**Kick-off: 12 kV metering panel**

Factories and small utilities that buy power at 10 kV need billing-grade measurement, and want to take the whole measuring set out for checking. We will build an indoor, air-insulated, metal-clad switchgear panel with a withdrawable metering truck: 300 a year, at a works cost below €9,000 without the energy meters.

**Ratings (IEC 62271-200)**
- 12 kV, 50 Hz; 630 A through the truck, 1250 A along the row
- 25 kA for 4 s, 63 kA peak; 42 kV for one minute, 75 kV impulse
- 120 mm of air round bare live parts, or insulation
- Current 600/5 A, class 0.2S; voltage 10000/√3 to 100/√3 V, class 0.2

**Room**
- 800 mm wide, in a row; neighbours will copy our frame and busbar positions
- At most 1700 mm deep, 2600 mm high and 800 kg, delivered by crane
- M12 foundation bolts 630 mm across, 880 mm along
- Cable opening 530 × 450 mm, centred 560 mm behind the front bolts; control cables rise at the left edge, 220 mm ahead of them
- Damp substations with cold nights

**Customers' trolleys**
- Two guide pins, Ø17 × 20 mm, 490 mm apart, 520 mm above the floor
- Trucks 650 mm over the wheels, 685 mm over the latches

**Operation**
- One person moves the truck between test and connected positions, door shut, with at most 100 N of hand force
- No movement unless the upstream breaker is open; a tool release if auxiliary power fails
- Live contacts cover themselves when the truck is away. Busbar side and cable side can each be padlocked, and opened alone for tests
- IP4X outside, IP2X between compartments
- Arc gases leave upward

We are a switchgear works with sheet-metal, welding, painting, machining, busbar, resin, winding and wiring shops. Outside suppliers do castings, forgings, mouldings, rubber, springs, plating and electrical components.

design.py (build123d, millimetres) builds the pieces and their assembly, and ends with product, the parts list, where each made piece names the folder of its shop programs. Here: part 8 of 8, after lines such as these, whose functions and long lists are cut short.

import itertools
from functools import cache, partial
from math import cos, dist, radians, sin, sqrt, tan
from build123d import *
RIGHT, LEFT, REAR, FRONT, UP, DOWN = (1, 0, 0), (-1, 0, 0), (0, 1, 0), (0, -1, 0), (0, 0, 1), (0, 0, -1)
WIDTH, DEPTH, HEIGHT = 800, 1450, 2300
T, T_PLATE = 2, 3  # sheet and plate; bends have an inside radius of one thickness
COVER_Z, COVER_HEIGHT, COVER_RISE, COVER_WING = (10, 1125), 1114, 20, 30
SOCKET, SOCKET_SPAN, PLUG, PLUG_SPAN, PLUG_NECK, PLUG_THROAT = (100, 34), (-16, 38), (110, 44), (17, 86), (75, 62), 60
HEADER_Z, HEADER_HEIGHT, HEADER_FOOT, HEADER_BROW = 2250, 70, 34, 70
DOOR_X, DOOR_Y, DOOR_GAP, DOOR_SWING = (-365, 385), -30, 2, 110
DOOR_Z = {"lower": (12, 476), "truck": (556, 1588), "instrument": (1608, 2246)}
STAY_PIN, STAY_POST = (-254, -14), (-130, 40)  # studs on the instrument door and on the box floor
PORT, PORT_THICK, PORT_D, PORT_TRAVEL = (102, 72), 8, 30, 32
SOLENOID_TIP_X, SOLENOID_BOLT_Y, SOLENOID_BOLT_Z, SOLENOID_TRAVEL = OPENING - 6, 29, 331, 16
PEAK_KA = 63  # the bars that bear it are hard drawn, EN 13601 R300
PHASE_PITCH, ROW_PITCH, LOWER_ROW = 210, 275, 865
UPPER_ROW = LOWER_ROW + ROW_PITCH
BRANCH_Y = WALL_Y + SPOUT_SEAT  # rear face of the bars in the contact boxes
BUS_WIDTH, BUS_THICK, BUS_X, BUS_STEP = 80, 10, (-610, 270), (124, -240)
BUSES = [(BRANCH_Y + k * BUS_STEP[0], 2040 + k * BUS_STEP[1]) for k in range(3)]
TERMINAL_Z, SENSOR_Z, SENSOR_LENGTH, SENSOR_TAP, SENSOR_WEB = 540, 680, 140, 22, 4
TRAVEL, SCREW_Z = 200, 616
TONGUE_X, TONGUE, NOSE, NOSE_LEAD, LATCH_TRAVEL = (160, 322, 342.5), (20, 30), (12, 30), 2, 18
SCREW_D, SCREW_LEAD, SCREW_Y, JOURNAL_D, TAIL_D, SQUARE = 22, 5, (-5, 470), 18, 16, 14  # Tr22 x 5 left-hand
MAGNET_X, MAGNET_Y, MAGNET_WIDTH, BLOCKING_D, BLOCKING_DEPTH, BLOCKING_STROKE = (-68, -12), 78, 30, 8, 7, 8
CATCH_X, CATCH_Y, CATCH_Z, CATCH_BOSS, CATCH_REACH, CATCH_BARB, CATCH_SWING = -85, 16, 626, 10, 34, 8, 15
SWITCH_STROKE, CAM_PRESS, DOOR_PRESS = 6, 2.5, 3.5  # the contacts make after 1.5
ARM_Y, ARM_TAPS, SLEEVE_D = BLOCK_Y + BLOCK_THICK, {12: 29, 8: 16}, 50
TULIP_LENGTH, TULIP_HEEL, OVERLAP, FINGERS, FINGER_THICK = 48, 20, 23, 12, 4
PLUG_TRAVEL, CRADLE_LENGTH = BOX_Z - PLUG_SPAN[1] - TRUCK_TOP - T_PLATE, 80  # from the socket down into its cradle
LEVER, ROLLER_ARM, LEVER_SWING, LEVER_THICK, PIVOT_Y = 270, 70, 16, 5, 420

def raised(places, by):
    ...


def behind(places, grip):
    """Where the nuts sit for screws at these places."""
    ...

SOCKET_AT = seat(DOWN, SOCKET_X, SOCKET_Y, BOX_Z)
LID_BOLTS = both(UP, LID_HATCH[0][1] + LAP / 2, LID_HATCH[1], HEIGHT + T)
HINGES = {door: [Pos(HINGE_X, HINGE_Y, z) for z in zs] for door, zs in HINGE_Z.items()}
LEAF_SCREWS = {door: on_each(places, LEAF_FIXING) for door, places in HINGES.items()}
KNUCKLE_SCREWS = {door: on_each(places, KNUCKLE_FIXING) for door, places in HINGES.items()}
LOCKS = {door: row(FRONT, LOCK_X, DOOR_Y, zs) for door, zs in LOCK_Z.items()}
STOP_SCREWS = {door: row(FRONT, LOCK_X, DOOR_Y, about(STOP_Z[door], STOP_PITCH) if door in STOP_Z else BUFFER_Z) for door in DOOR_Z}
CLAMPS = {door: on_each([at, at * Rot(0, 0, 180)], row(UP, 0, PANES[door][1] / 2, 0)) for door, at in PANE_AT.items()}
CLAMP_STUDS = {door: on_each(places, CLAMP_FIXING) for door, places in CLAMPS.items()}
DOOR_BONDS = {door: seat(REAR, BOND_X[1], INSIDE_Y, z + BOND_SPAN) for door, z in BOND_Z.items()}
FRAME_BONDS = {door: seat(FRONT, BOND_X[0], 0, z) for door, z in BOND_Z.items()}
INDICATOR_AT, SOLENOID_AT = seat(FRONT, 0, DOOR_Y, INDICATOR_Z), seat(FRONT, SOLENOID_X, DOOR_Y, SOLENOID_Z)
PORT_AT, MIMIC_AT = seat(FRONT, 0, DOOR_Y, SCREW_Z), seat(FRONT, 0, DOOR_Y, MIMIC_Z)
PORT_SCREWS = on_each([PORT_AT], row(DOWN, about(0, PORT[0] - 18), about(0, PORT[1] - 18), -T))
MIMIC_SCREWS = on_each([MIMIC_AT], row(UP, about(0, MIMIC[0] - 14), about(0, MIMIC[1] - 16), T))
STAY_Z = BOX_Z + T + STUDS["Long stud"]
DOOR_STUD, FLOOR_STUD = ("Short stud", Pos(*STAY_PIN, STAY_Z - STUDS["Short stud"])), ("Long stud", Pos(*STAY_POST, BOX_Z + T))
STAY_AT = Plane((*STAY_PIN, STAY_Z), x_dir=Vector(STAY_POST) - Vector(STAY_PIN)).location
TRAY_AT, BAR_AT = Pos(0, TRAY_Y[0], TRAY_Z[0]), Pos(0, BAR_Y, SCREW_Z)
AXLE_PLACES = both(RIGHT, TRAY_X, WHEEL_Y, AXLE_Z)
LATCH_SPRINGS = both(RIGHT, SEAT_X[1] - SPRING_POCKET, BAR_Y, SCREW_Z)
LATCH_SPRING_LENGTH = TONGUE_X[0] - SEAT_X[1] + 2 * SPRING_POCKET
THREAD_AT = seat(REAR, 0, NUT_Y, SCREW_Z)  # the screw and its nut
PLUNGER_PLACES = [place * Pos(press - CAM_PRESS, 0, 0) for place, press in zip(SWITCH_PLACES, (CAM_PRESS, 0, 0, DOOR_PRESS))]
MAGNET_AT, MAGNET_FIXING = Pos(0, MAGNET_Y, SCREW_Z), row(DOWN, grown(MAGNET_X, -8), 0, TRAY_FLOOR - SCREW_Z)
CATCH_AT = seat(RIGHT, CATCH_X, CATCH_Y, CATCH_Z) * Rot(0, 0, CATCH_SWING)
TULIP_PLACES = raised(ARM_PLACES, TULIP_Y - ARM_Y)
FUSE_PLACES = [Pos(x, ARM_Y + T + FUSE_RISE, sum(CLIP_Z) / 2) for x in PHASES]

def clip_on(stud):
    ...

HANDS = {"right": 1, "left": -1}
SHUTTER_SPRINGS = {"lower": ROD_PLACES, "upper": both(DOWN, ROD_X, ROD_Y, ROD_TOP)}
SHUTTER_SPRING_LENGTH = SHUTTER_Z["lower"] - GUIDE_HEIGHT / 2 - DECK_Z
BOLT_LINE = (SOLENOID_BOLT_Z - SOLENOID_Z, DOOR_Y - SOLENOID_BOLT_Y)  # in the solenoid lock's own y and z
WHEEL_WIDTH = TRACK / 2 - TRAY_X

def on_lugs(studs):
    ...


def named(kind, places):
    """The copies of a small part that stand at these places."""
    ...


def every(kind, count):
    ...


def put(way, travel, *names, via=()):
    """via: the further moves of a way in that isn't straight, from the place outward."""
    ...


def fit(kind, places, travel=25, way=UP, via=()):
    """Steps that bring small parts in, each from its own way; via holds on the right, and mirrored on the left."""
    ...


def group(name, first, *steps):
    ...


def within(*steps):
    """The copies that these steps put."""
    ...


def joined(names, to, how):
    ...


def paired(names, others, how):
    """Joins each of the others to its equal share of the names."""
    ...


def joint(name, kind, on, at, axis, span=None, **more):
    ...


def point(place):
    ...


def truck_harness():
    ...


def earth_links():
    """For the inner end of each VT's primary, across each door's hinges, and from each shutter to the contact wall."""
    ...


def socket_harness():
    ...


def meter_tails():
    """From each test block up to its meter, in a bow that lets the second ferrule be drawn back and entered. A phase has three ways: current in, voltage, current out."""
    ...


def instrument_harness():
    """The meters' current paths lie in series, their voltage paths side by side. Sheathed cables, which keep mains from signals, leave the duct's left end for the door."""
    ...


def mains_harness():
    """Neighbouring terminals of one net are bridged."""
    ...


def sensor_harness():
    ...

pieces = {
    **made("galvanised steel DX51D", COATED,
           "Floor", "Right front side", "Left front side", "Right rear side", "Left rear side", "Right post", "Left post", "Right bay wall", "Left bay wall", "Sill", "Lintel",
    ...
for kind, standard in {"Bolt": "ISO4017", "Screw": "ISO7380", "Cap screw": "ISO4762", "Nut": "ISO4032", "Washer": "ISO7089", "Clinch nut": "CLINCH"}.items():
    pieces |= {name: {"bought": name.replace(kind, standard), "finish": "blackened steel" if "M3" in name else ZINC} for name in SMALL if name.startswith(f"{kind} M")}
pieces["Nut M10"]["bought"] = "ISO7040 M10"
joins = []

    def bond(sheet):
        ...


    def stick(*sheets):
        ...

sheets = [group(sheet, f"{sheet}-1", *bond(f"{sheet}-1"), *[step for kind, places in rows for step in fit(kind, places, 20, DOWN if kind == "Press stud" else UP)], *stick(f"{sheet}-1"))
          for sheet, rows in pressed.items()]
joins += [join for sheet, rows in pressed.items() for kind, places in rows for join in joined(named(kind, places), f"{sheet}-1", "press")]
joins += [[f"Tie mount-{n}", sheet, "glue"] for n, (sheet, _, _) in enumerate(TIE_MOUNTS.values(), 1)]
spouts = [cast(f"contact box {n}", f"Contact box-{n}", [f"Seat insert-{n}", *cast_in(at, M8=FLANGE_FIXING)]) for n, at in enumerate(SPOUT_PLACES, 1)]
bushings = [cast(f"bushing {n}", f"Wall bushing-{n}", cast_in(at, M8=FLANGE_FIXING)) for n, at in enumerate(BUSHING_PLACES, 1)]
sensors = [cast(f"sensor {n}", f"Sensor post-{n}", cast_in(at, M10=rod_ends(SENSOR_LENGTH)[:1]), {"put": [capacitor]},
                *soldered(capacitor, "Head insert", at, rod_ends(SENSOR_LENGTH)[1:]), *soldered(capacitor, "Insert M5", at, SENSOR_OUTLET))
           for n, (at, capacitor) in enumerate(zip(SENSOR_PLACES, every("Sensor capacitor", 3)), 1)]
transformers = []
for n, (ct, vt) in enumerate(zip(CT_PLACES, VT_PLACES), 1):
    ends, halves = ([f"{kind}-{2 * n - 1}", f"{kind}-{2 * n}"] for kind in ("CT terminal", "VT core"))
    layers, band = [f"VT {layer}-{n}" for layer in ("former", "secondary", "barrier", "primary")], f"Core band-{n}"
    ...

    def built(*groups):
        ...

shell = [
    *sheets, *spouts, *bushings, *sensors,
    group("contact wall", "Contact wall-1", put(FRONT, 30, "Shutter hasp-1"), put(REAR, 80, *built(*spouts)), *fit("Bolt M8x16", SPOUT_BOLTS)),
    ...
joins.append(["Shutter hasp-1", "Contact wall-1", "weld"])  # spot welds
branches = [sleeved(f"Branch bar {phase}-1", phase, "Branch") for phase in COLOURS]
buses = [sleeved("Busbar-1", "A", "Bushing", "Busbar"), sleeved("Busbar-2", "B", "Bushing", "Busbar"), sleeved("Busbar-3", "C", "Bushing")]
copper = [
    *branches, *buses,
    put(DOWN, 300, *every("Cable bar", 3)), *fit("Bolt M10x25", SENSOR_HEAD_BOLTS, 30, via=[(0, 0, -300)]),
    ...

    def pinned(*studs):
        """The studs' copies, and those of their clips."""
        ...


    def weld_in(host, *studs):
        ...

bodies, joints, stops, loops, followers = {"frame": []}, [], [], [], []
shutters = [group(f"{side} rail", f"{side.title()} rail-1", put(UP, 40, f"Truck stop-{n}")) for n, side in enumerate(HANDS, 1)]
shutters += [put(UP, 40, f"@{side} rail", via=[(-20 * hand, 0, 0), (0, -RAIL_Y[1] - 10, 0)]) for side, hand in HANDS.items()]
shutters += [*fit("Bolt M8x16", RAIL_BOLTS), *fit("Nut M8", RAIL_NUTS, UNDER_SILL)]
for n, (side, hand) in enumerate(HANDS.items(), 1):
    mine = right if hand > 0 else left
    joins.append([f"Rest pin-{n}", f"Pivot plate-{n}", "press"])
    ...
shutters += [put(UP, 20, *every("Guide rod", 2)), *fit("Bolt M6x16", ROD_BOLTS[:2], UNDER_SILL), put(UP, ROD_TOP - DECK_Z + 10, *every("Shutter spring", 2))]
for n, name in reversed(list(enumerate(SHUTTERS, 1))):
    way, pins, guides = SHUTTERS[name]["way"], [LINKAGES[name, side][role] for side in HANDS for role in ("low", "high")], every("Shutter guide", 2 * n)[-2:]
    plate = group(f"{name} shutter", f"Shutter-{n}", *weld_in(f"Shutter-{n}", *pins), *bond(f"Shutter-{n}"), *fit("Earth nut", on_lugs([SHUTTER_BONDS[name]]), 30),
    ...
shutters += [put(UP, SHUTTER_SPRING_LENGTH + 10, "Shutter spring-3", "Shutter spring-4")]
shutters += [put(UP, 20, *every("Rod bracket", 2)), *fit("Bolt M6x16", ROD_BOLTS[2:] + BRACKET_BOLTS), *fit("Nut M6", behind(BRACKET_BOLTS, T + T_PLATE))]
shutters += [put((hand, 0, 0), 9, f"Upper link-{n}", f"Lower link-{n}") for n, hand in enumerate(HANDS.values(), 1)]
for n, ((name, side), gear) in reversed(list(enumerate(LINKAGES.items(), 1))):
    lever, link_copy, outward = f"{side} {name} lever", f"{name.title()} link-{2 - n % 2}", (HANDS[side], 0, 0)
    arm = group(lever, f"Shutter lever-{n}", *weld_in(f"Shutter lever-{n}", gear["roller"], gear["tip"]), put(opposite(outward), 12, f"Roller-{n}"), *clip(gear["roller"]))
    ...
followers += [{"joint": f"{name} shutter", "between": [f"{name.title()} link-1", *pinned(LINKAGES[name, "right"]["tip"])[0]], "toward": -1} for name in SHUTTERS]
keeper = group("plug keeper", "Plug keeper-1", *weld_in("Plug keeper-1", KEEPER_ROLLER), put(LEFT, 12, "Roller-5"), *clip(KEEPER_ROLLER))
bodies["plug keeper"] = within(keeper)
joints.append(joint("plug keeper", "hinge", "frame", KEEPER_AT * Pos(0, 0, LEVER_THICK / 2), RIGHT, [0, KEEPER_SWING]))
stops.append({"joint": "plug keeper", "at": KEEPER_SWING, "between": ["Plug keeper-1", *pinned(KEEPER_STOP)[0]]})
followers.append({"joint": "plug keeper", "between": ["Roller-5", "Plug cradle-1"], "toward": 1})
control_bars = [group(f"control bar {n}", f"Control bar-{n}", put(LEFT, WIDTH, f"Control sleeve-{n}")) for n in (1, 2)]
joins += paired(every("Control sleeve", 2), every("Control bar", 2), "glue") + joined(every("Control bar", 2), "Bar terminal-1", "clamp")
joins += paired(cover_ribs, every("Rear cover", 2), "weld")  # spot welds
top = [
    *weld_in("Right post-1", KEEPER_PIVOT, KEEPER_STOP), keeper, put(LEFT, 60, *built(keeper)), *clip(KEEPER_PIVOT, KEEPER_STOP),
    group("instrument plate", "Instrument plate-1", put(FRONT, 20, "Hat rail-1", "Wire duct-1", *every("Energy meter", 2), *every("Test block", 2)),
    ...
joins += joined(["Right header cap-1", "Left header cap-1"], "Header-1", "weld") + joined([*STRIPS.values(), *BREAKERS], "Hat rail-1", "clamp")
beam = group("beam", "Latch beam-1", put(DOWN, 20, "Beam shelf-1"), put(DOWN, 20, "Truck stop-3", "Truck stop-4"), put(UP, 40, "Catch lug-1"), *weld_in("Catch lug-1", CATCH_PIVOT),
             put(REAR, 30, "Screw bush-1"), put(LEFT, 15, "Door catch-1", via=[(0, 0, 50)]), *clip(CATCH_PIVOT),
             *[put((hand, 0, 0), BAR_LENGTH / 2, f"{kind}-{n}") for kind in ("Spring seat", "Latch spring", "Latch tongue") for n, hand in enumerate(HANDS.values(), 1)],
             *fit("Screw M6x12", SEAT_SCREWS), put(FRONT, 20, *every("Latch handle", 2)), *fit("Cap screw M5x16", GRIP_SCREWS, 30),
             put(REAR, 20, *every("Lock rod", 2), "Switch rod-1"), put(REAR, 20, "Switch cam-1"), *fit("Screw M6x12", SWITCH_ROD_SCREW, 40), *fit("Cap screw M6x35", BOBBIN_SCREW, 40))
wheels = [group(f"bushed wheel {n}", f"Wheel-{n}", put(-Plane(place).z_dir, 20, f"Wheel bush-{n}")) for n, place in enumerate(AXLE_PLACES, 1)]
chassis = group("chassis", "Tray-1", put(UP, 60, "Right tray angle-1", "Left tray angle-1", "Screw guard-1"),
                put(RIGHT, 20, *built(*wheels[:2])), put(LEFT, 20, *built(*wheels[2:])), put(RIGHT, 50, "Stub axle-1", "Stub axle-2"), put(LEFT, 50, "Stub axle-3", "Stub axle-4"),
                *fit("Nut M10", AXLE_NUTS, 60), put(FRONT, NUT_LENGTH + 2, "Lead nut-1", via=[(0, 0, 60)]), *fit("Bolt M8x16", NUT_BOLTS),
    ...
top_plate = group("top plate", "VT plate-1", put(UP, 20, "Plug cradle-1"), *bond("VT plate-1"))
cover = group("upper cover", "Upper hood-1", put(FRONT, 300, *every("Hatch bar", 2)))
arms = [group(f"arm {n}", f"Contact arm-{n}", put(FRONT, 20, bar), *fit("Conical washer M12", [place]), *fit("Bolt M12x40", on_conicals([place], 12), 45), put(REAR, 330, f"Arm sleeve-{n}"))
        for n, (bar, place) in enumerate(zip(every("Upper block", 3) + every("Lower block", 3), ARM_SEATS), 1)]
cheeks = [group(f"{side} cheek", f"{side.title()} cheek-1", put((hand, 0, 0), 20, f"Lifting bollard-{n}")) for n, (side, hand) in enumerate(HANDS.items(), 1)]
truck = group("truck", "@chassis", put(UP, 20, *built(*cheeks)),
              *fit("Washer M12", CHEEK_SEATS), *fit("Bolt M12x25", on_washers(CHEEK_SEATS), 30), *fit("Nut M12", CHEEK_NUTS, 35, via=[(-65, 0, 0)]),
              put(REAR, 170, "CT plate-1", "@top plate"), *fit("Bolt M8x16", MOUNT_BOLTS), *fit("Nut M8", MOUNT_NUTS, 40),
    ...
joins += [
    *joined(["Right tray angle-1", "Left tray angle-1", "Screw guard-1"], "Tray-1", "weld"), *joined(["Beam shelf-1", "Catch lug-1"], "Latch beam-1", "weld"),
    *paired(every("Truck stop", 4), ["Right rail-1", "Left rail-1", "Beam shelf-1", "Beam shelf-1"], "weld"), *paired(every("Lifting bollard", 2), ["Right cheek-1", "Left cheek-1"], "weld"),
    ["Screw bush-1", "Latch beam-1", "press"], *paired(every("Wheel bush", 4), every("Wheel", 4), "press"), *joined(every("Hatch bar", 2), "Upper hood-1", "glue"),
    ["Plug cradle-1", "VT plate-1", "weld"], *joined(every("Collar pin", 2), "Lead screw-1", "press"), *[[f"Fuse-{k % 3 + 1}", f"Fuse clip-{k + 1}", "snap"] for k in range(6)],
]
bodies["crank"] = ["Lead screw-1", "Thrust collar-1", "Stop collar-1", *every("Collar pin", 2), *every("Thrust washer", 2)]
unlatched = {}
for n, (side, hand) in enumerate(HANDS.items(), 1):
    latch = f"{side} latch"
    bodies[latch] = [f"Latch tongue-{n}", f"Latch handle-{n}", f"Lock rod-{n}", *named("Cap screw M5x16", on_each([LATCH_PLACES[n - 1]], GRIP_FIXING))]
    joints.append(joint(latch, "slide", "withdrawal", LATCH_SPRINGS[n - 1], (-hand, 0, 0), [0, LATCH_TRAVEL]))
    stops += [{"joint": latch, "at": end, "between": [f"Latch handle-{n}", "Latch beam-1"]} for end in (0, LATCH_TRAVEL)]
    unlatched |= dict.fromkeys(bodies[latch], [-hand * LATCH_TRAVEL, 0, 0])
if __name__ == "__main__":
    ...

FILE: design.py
    for n, place in enumerate(AXLE_PLACES, 1):
        bodies[f"wheel {n}"] = within(wheels[n - 1])
        joints.append(joint(f"wheel {n}", "hinge", "racking", place * Pos(0, 0, WHEEL_WIDTH / 2), LEFT))
    switches = {"test switch": ("racking", "Switch cam-1", [-CAM_PRESS, 0]), "service switch": ("racking", "Switch cam-1", [0, CAM_PRESS]),
                "lower door switch": ("frame", "Solenoid bolt-1", [0, DOOR_PRESS]), "truck door switch": ("frame", "Door stop-2", [-DOOR_PRESS, 0])}
    for n, (switch, (body, presser, span)) in enumerate(switches.items(), 1):
        bodies[switch] = [f"Switch plunger-{n}"]
        joints.append(joint(switch, "slide", body, PLUNGER_PLACES[n - 1], Plane(PLUNGER_PLACES[n - 1]).x_dir, span))
        followers.append({"joint": switch, "between": [f"Switch plunger-{n}", presser], "toward": -1})

    # Interlocks
    bodies |= {"door catch": ["Door catch-1"], "blocking bolt": ["Blocking bolt-1"]}
    joints += [joint("door catch", "hinge", "withdrawal", CATCH_AT, LEFT, [0, CATCH_SWING]), joint("blocking bolt", "slide", "racking", MAGNET_AT * Pos(MAGNET_X[1], 0), LEFT, [0, BLOCKING_STROKE])]
    stops += [{"joint": "door catch", "at": CATCH_SWING, "between": ["Door catch-1", "Latch beam-1"]},
              *[{"joint": "blocking bolt", "at": end, "between": ["Blocking bolt-1", "Blocking magnet-1"]} for end in (0, BLOCKING_STROKE)]]
    followers += [{"joint": "door catch", "between": ["Door catch-1", "Tray-1"], "toward": 1}]
    for body, steps in (("withdrawal", [beam]), ("racking", [chassis, *cheeks, top_plate, cover, *arms, *transformers, truck])):
        taken = set(itertools.chain(*bodies.values()))
        bodies[body] = [name for name in within(*steps) if name not in taken]

    # Doors
    crank = group("stowed crank", "Crank socket-1", put(RIGHT, 30, "Crank arm-1"), put(RIGHT, 20, "Crank grip-1"))
    fittings = {
        "lower": [put(REAR, 30, "Door stop-1"), put(FRONT, 10, "Warning plate-1"),
                  put(REAR, 60, "Solenoid case-1", "Solenoid bolt-1"), *[put(FRONT, 20, f"Solenoid {part}-1") for part in ("bezel", "face", "button")]],
        "truck": [put(REAR, 30, "Door stop-2"), put(FRONT, 10, "Port cover-1", "Title plate-1", "Mimic plate-1", "Instruction plate-1", "Notice plate-1"),
                  put(FRONT, 15, "Port bezel-1", "Asset tag-1"), *fit("Screw M3x6", PORT_SCREWS + MIMIC_SCREWS)],
        "instrument": [put(REAR, 30, *every("Door buffer", 2)), put(FRONT, 80, "Indicator case-1"), put(FRONT, 10, "Indicator face-1"), put(REAR, 80, "Indicator clamp-1"),
                       put(REAR, 30, *every("Crank clip", 2)), put(REAR, 40, "@stowed crank")],
    }
    welded = {"lower": [], "truck": [*every("Door stiffener", 2), "Catch striker-1"], "instrument": ["Stay bracket-1"]}
    stay_pin = {"instrument": weld_in("Stay bracket-1", DOOR_STUD)}
    panes = {"lower": ("Grille pane-1", "Grille frame-1"), "truck": ("Grille pane-2", "Grille frame-2"), "instrument": ("Meter pane-1", "Window frame-1")}
    rests = {"lower": ["Door stop-1", "Right post-1"], "truck": ["Door stop-2", "Right post-1"], "instrument": ["Door buffer-1", "Right box side-1"]}
    stay = ["Door stay-1", *pinned(FLOOR_STUD)[0]]
    side_seals = [name for door in DOOR_Z for name in every(f"{door.title()} seal", 2)]
    doors = [crank, put(FRONT, 10, *side_seals), put(FRONT, 10, *every("Cross seal", 6))]
    for door in DOOR_Z:
        body, leaf = f"{door} door", f"{door.title()} door-1"
        housings, inserts, cams = (named(f"Lock {part}", LOCKS[door]) for part in ("housing", "insert", "cam"))
        leaves, knuckles = (named(f"Hinge {part}", HINGES[door]) for part in ("leaf", "knuckle"))
        pane, frame = panes[door]
        studded = group(f"{door} frame", frame, *fit("Pane stud", CLAMP_STUDS[door], way=DOWN))
        dressed = group(body, leaf, put(REAR, 30, *built(studded), *welded[door]), *stay_pin.get(door, []), *bond(leaf),
                        put(REAR, 30, pane), *fit("Pane clamp", CLAMPS[door]), *fit("Nut M4", raised(CLAMP_STUDS[door], T + 1)),
                        *fit("Earth nut", on_lugs([DOOR_BONDS[door]]), 30), *stick(leaf), *fittings[door], *fit("Screw M4x10", STOP_SCREWS[door]),
                        *[put(FRONT, 45, *pair) for pair in zip(housings, inserts)], *fit("Lock nut", behind(LOCKS[door], T), 40), put(REAR, 20, *cams),
                        *[put(LEFT, 20, *pair) for pair in zip(leaves, knuckles)], *fit("Screw M5x8", KNUCKLE_SCREWS[door]))
        doors += [*fit("Earth nut", on_lugs([FRAME_BONDS[door]]), 30), studded, dressed, put(FRONT, 80, *built(dressed)), *fit("Screw M5x12", LEAF_SCREWS[door])]
        locks = [f"{door} lock {n}" for n in range(1, len(cams) + 1)]
        bodies[body] = [name for name in within(studded, dressed) if name not in (*inserts, *cams, *leaves, "Solenoid bolt-1", "Port cover-1")]
        joints.append(joint(body, "hinge", "frame", HINGES[door][0], DOWN, [0, DOOR_SWING]))
        stops += [{"joint": body, "at": 0, "between": rests[door]}, {"joint": body, "at": DOOR_SWING, "between": stay if door == "instrument" else [knuckles[0], leaves[0]]}]
        for lock, place, housing, insert, cam in zip(locks, LOCKS[door], housings, inserts, cams):
            bodies[lock] = [insert, cam]
            joints.append(joint(lock, "hinge", body, place, REAR, [0, 90], holds_by=[insert, housing]))
        joins += [*joined(within(studded)[1:], frame, "press"), *joined([frame, *welded[door]], leaf, "weld"), [pane, leaf, "glue"]]  # spot welds; the pane is bedded in silicone
    bodies["instrument door"] += within(crank) + pinned(DOOR_STUD)[1]
    bodies |= {"solenoid bolt": ["Solenoid bolt-1"], "port cover": ["Port cover-1"], "stay": ["Door stay-1"], "plug": ["Secondary plug-1"]}
    loops.append({"between": ["stay", "frame"], "at": [*STAY_POST, STAY_Z + LEVER_THICK / 2], "axis": UP, "type": "slot", "along": list(Plane(STAY_AT).x_dir)})
    doors += [put(UP, 20, "Door stay-1", via=[(0, 105, 0)]), *fit("Stud clip", [clip_on(DOOR_STUD), clip_on(FLOOR_STUD)], 15, LEFT, [(0, 105, 0)]),
              *control_bars, put(LEFT, WIDTH, *built(*control_bars)), put(UP, 20, "Lid hatch-1"), *fit("Bolt M6x12", LID_BOLTS)]
    joins += [
        *joined(["Title plate-1", "Instruction plate-1", "Notice plate-1"], "Truck door-1", "glue"), ["Asset tag-1", "Notice plate-1", "glue"], ["Warning plate-1", "Lower door-1", "glue"], ["Lifting plate-1", "Roof-1", "glue"],
        *joined(every("Crank clip", 2), "Instrument door-1", "glue"), *joined(every("Crank clip", 2), "Crank socket-1", "clamp"), ["Crank arm-1", "Crank socket-1", "weld"],
        *paired(every("Cross seal", 6), ["Floor-1", "Sill-1", "Sill-1", "Lintel-1", "Box floor-1", "Box lid-1"], "glue"),
        *paired(side_seals, ["Left post-1", "Right post-1"] * 2 + ["Left box side-1", "Right box side-1"], "glue"),
    ]

    TURNS = 360 * TRAVEL / SCREW_LEAD
    # The middle phase in a short circuit: the length of conductor that each piece bears, its distance from the next phase, and the way it is thrown.
    fault_spans = [("Wall bushing-2", WIDTH, dist(*BUSES[:2]), list(Vector(0, *BUS_STEP).normalized())), ("Branch bar B-1", BUSES[2][1] - UPPER_ROW, PHASE_PITCH, RIGHT),
                   ("Cable bar-2", LOWER_ROW - TERMINAL_Z, PHASE_PITCH, RIGHT), ("Fixed contact-2", (BRANCH_Y - TRAVEL - ARM_Y) / 2, PHASE_PITCH, RIGHT)]
    unblocked = {"blocking bolt": BLOCKING_STROKE}
    released = {"plug": PLUG_TRAVEL, **{f"{side} latch": LATCH_TRAVEL for side in HANDS}}
    product = {
        "name": "12 kV withdrawable metering switchgear panel",
        "yearly": 300,
        "pieces": pieces,
        "bodies": bodies,
        "joins": joins,
        "joints": [
            joint("withdrawal", "slide", "frame", BAR_AT, FRONT, [0, 700], comes_out=True, after={"truck door": DOOR_SWING, **released}),
            joint("racking", "slide", "withdrawal", THREAD_AT, REAR, [0, TRAVEL], after=unblocked),
            joint("crank", "hinge", "withdrawal", BAR_AT, REAR, [0, TURNS], after=unblocked),
            joint("plug", "slide", "withdrawal", SOCKET_AT * Pos(0, 0, SOCKET_SPAN[1]), DOWN, [0, PLUG_TRAVEL], comes_out=True, holds_by=["Secondary plug-1", "Secondary socket-1"]),
            *joints,
            joint("solenoid bolt", "slide", "lower door", SOLENOID_AT * Pos(0, *BOLT_LINE), RIGHT, [0, SOLENOID_TRAVEL]),
            joint("stay", "hinge", "instrument door", STAY_AT * Pos(0, 0, LEVER_THICK / 2), UP),
            joint("port cover", "slide", "truck door", PORT_AT, RIGHT, [0, PORT_TRAVEL]),
        ],
        "stops": [
            *stops,
            {"joint": "withdrawal", "at": 0, "between": ["Truck stop-3", "Truck stop-1"]},
            {"joint": "racking", "at": 0, "between": ["Tray-1", "Latch beam-1"]},
            {"joint": "racking", "at": TRAVEL, "between": ["Lead nut-1", "Stop collar-1"]},
            {"joint": "plug", "at": 0, "between": ["Secondary plug-1", "Secondary socket-1"]},
            *[{"joint": "solenoid bolt", "at": end, "between": ["Solenoid bolt-1", "Solenoid case-1"]} for end in (0, SOLENOID_TRAVEL)],
            *[{"joint": "port cover", "at": end, "between": ["Port cover-1", "Port bezel-1"]} for end in (0, PORT_TRAVEL)],
        ],
        "couples": [
            {"follows": "racking", "drive": "crank", "ratio": SCREW_LEAD / 360, "between": ["Lead nut-1", "Lead screw-1"], "left": True},
            *[{"follows": f"wheel {n}", "drive": "racking", "between": [f"Wheel-{n}", "Right rail-1" if n < 3 else "Left rail-1"], "friction": True} for n in range(1, 5)],
        ],
        "drives": [{"joint": "blocking bolt", "by": ["Blocking magnet-1", "Blocking bolt-1"], "rated": 4, "peak": 12, "speed": 200, "brake": False}],
        "loops": loops,
        "followers": followers,
        "springs": [
            *[{"copy": f"Shutter spring-{2 * k + n}", "from": ["frame", list(place.position)], "to": [f"{name} shutter", list((place * Pos(0, 0, SHUTTER_SPRING_LENGTH)).position)]}
              for k, (name, places) in enumerate(SHUTTER_SPRINGS.items()) for n, place in enumerate(places, 1)],
            *[{"copy": f"Latch spring-{n}", "from": ["withdrawal", list(place.position)], "to": [f"{side} latch", list((place * Pos(0, 0, LATCH_SPRING_LENGTH)).position)]}
              for n, (side, place) in enumerate(zip(HANDS, LATCH_SPRINGS), 1)],
        ],

        # 5 A from each CT and 57.7 V from each fused VT: hose, plug, socket, truck strip (currents) or 2 A breaker (voltages), test blocks, meters.
        # 230 V 1 A from the station's 10 A supply: left post, mains strip, two 6 A breakers. The first feeds the indicator and through it the solenoid lock (4 W);
        # the second feeds the two heaters (100 W each) through the indicator's relay. From the strip the control bars carry 7 A on to the rest of the row.
        # The indicator's inputs: both position switches (plug, truck strip); the three sensor posts, which bar the lock while live, and the humidity probe (right post, signal strip).
        # 230 V through the upstream breaker's auxiliary contact, which is made while that is open: left post, mains strip, truck strip, both door switches in series, plug, blocking magnet (6 W).
        # That breaker's closing release takes the same way, through the test and service switches side by side, the lower door's switch and the rear cover's:
        # it can't close while the truck is between its positions or unplugged, the lower door's bolt isn't thrown, or the lower rear cover is off.
        # Protective earth: from the earth bar up the left post to the mains strip, and on by wire to the earth terminals of all three strips.
        "harnesses": [truck_harness(), socket_harness(), *meter_tails(), instrument_harness(), mains_harness(), sensor_harness(), *earth_links()],
        "order": [*shell, *copper, *shutters, *top, beam, *wheels, chassis, *cheeks, top_plate, cover, *transformers, *arms, truck,
                  {**put(FRONT, 700, "@truck"), "aside": unlatched}, put(DOWN, SOCKET_SPAN[1] - PLUG_SPAN[0] + 1, "Secondary plug-1", via=[(-2 * PLUG[0], 0, 0), (0, 0, -8), (0, -150, 0)]), *doors],
        "show": [
            {"move": {f"{door} door": DOOR_SWING for door in DOOR_Z}, "seconds": 1},
            {"move": released, "seconds": 0.3},
            {"move": {"withdrawal": 700}, "seconds": 1.3},
            {"move": {"withdrawal": 0}, "seconds": 1.3},
            {"move": dict.fromkeys(released, 0), "seconds": 0.3},
            {"move": {f"{door} door": 0 for door in DOOR_Z}, "seconds": 1},
            {"move": {**{name: 90 for name in bodies if " lock " in name}, "solenoid bolt": SOLENOID_TRAVEL, "port cover": PORT_TRAVEL, **unblocked}, "seconds": 0.4},
            {"move": {"crank": TURNS}, "seconds": 1},
            {"move": {"blocking bolt": 0, "port cover": 0}, "seconds": 0.2},
        ],
        "stands": False,  # bolted to its foundation channels
        "mounted": ["Floor-1"],
        "spec": {
            "size": [None, DEPTH + COVER_RISE + HEADER_BROW, HEADER_Z + HEADER_HEIGHT],
            "grams": 700_000,  # an estimate, with the truck
            "volts": 12_000, "amps": 630, "hz": 50, "ka": 25, "bil_kv": 75, "watts_lost": 250, "cooling": "AN", "ip": "IP40",
            "hot": {**dict.fromkeys(every("Heater", 2), 120), "Indicator case-1": 50},
            "work": [{"drive": "crank", "by": "hand", "out": "racking", "travel": TRAVEL, "newtons": 700}],
            "loads": [{"joint": "crank", "newton_metres": 25}, {"on": "Latch handle-1", "newtons": 250, "way": FRONT},
                      *[{"on": bar, "newtons": round(0.2 * PEAK_KA**2 * length / spacing, -1), "way": way} for bar, length, spacing, way in fault_spans]],
            "mates": [["Fixed contact-1", "fixed contact 35"], ["Tulip finger-1", "tulip 35", point(TULIP_PLACES[0] * Pos(0, 0, TULIP_LENGTH)), REAR],
                      ["Busbar-1", "bar end 80"], ["Cable bar-1", "bar end 50"], ["Earth bar-1", "bar end 40"],
                      ["Fuse-1", "HV fuse 192"], ["Fuse clip-1", "HV clips 192", list(FUSE_PLACES[0].position), UP], ["Hat rail-1", "DIN rail"]],
            "swap": {"pull": FRONT, "grip": "Latch handle-1", "release": "right latch", "live": False, "tools": True},
        },
    }
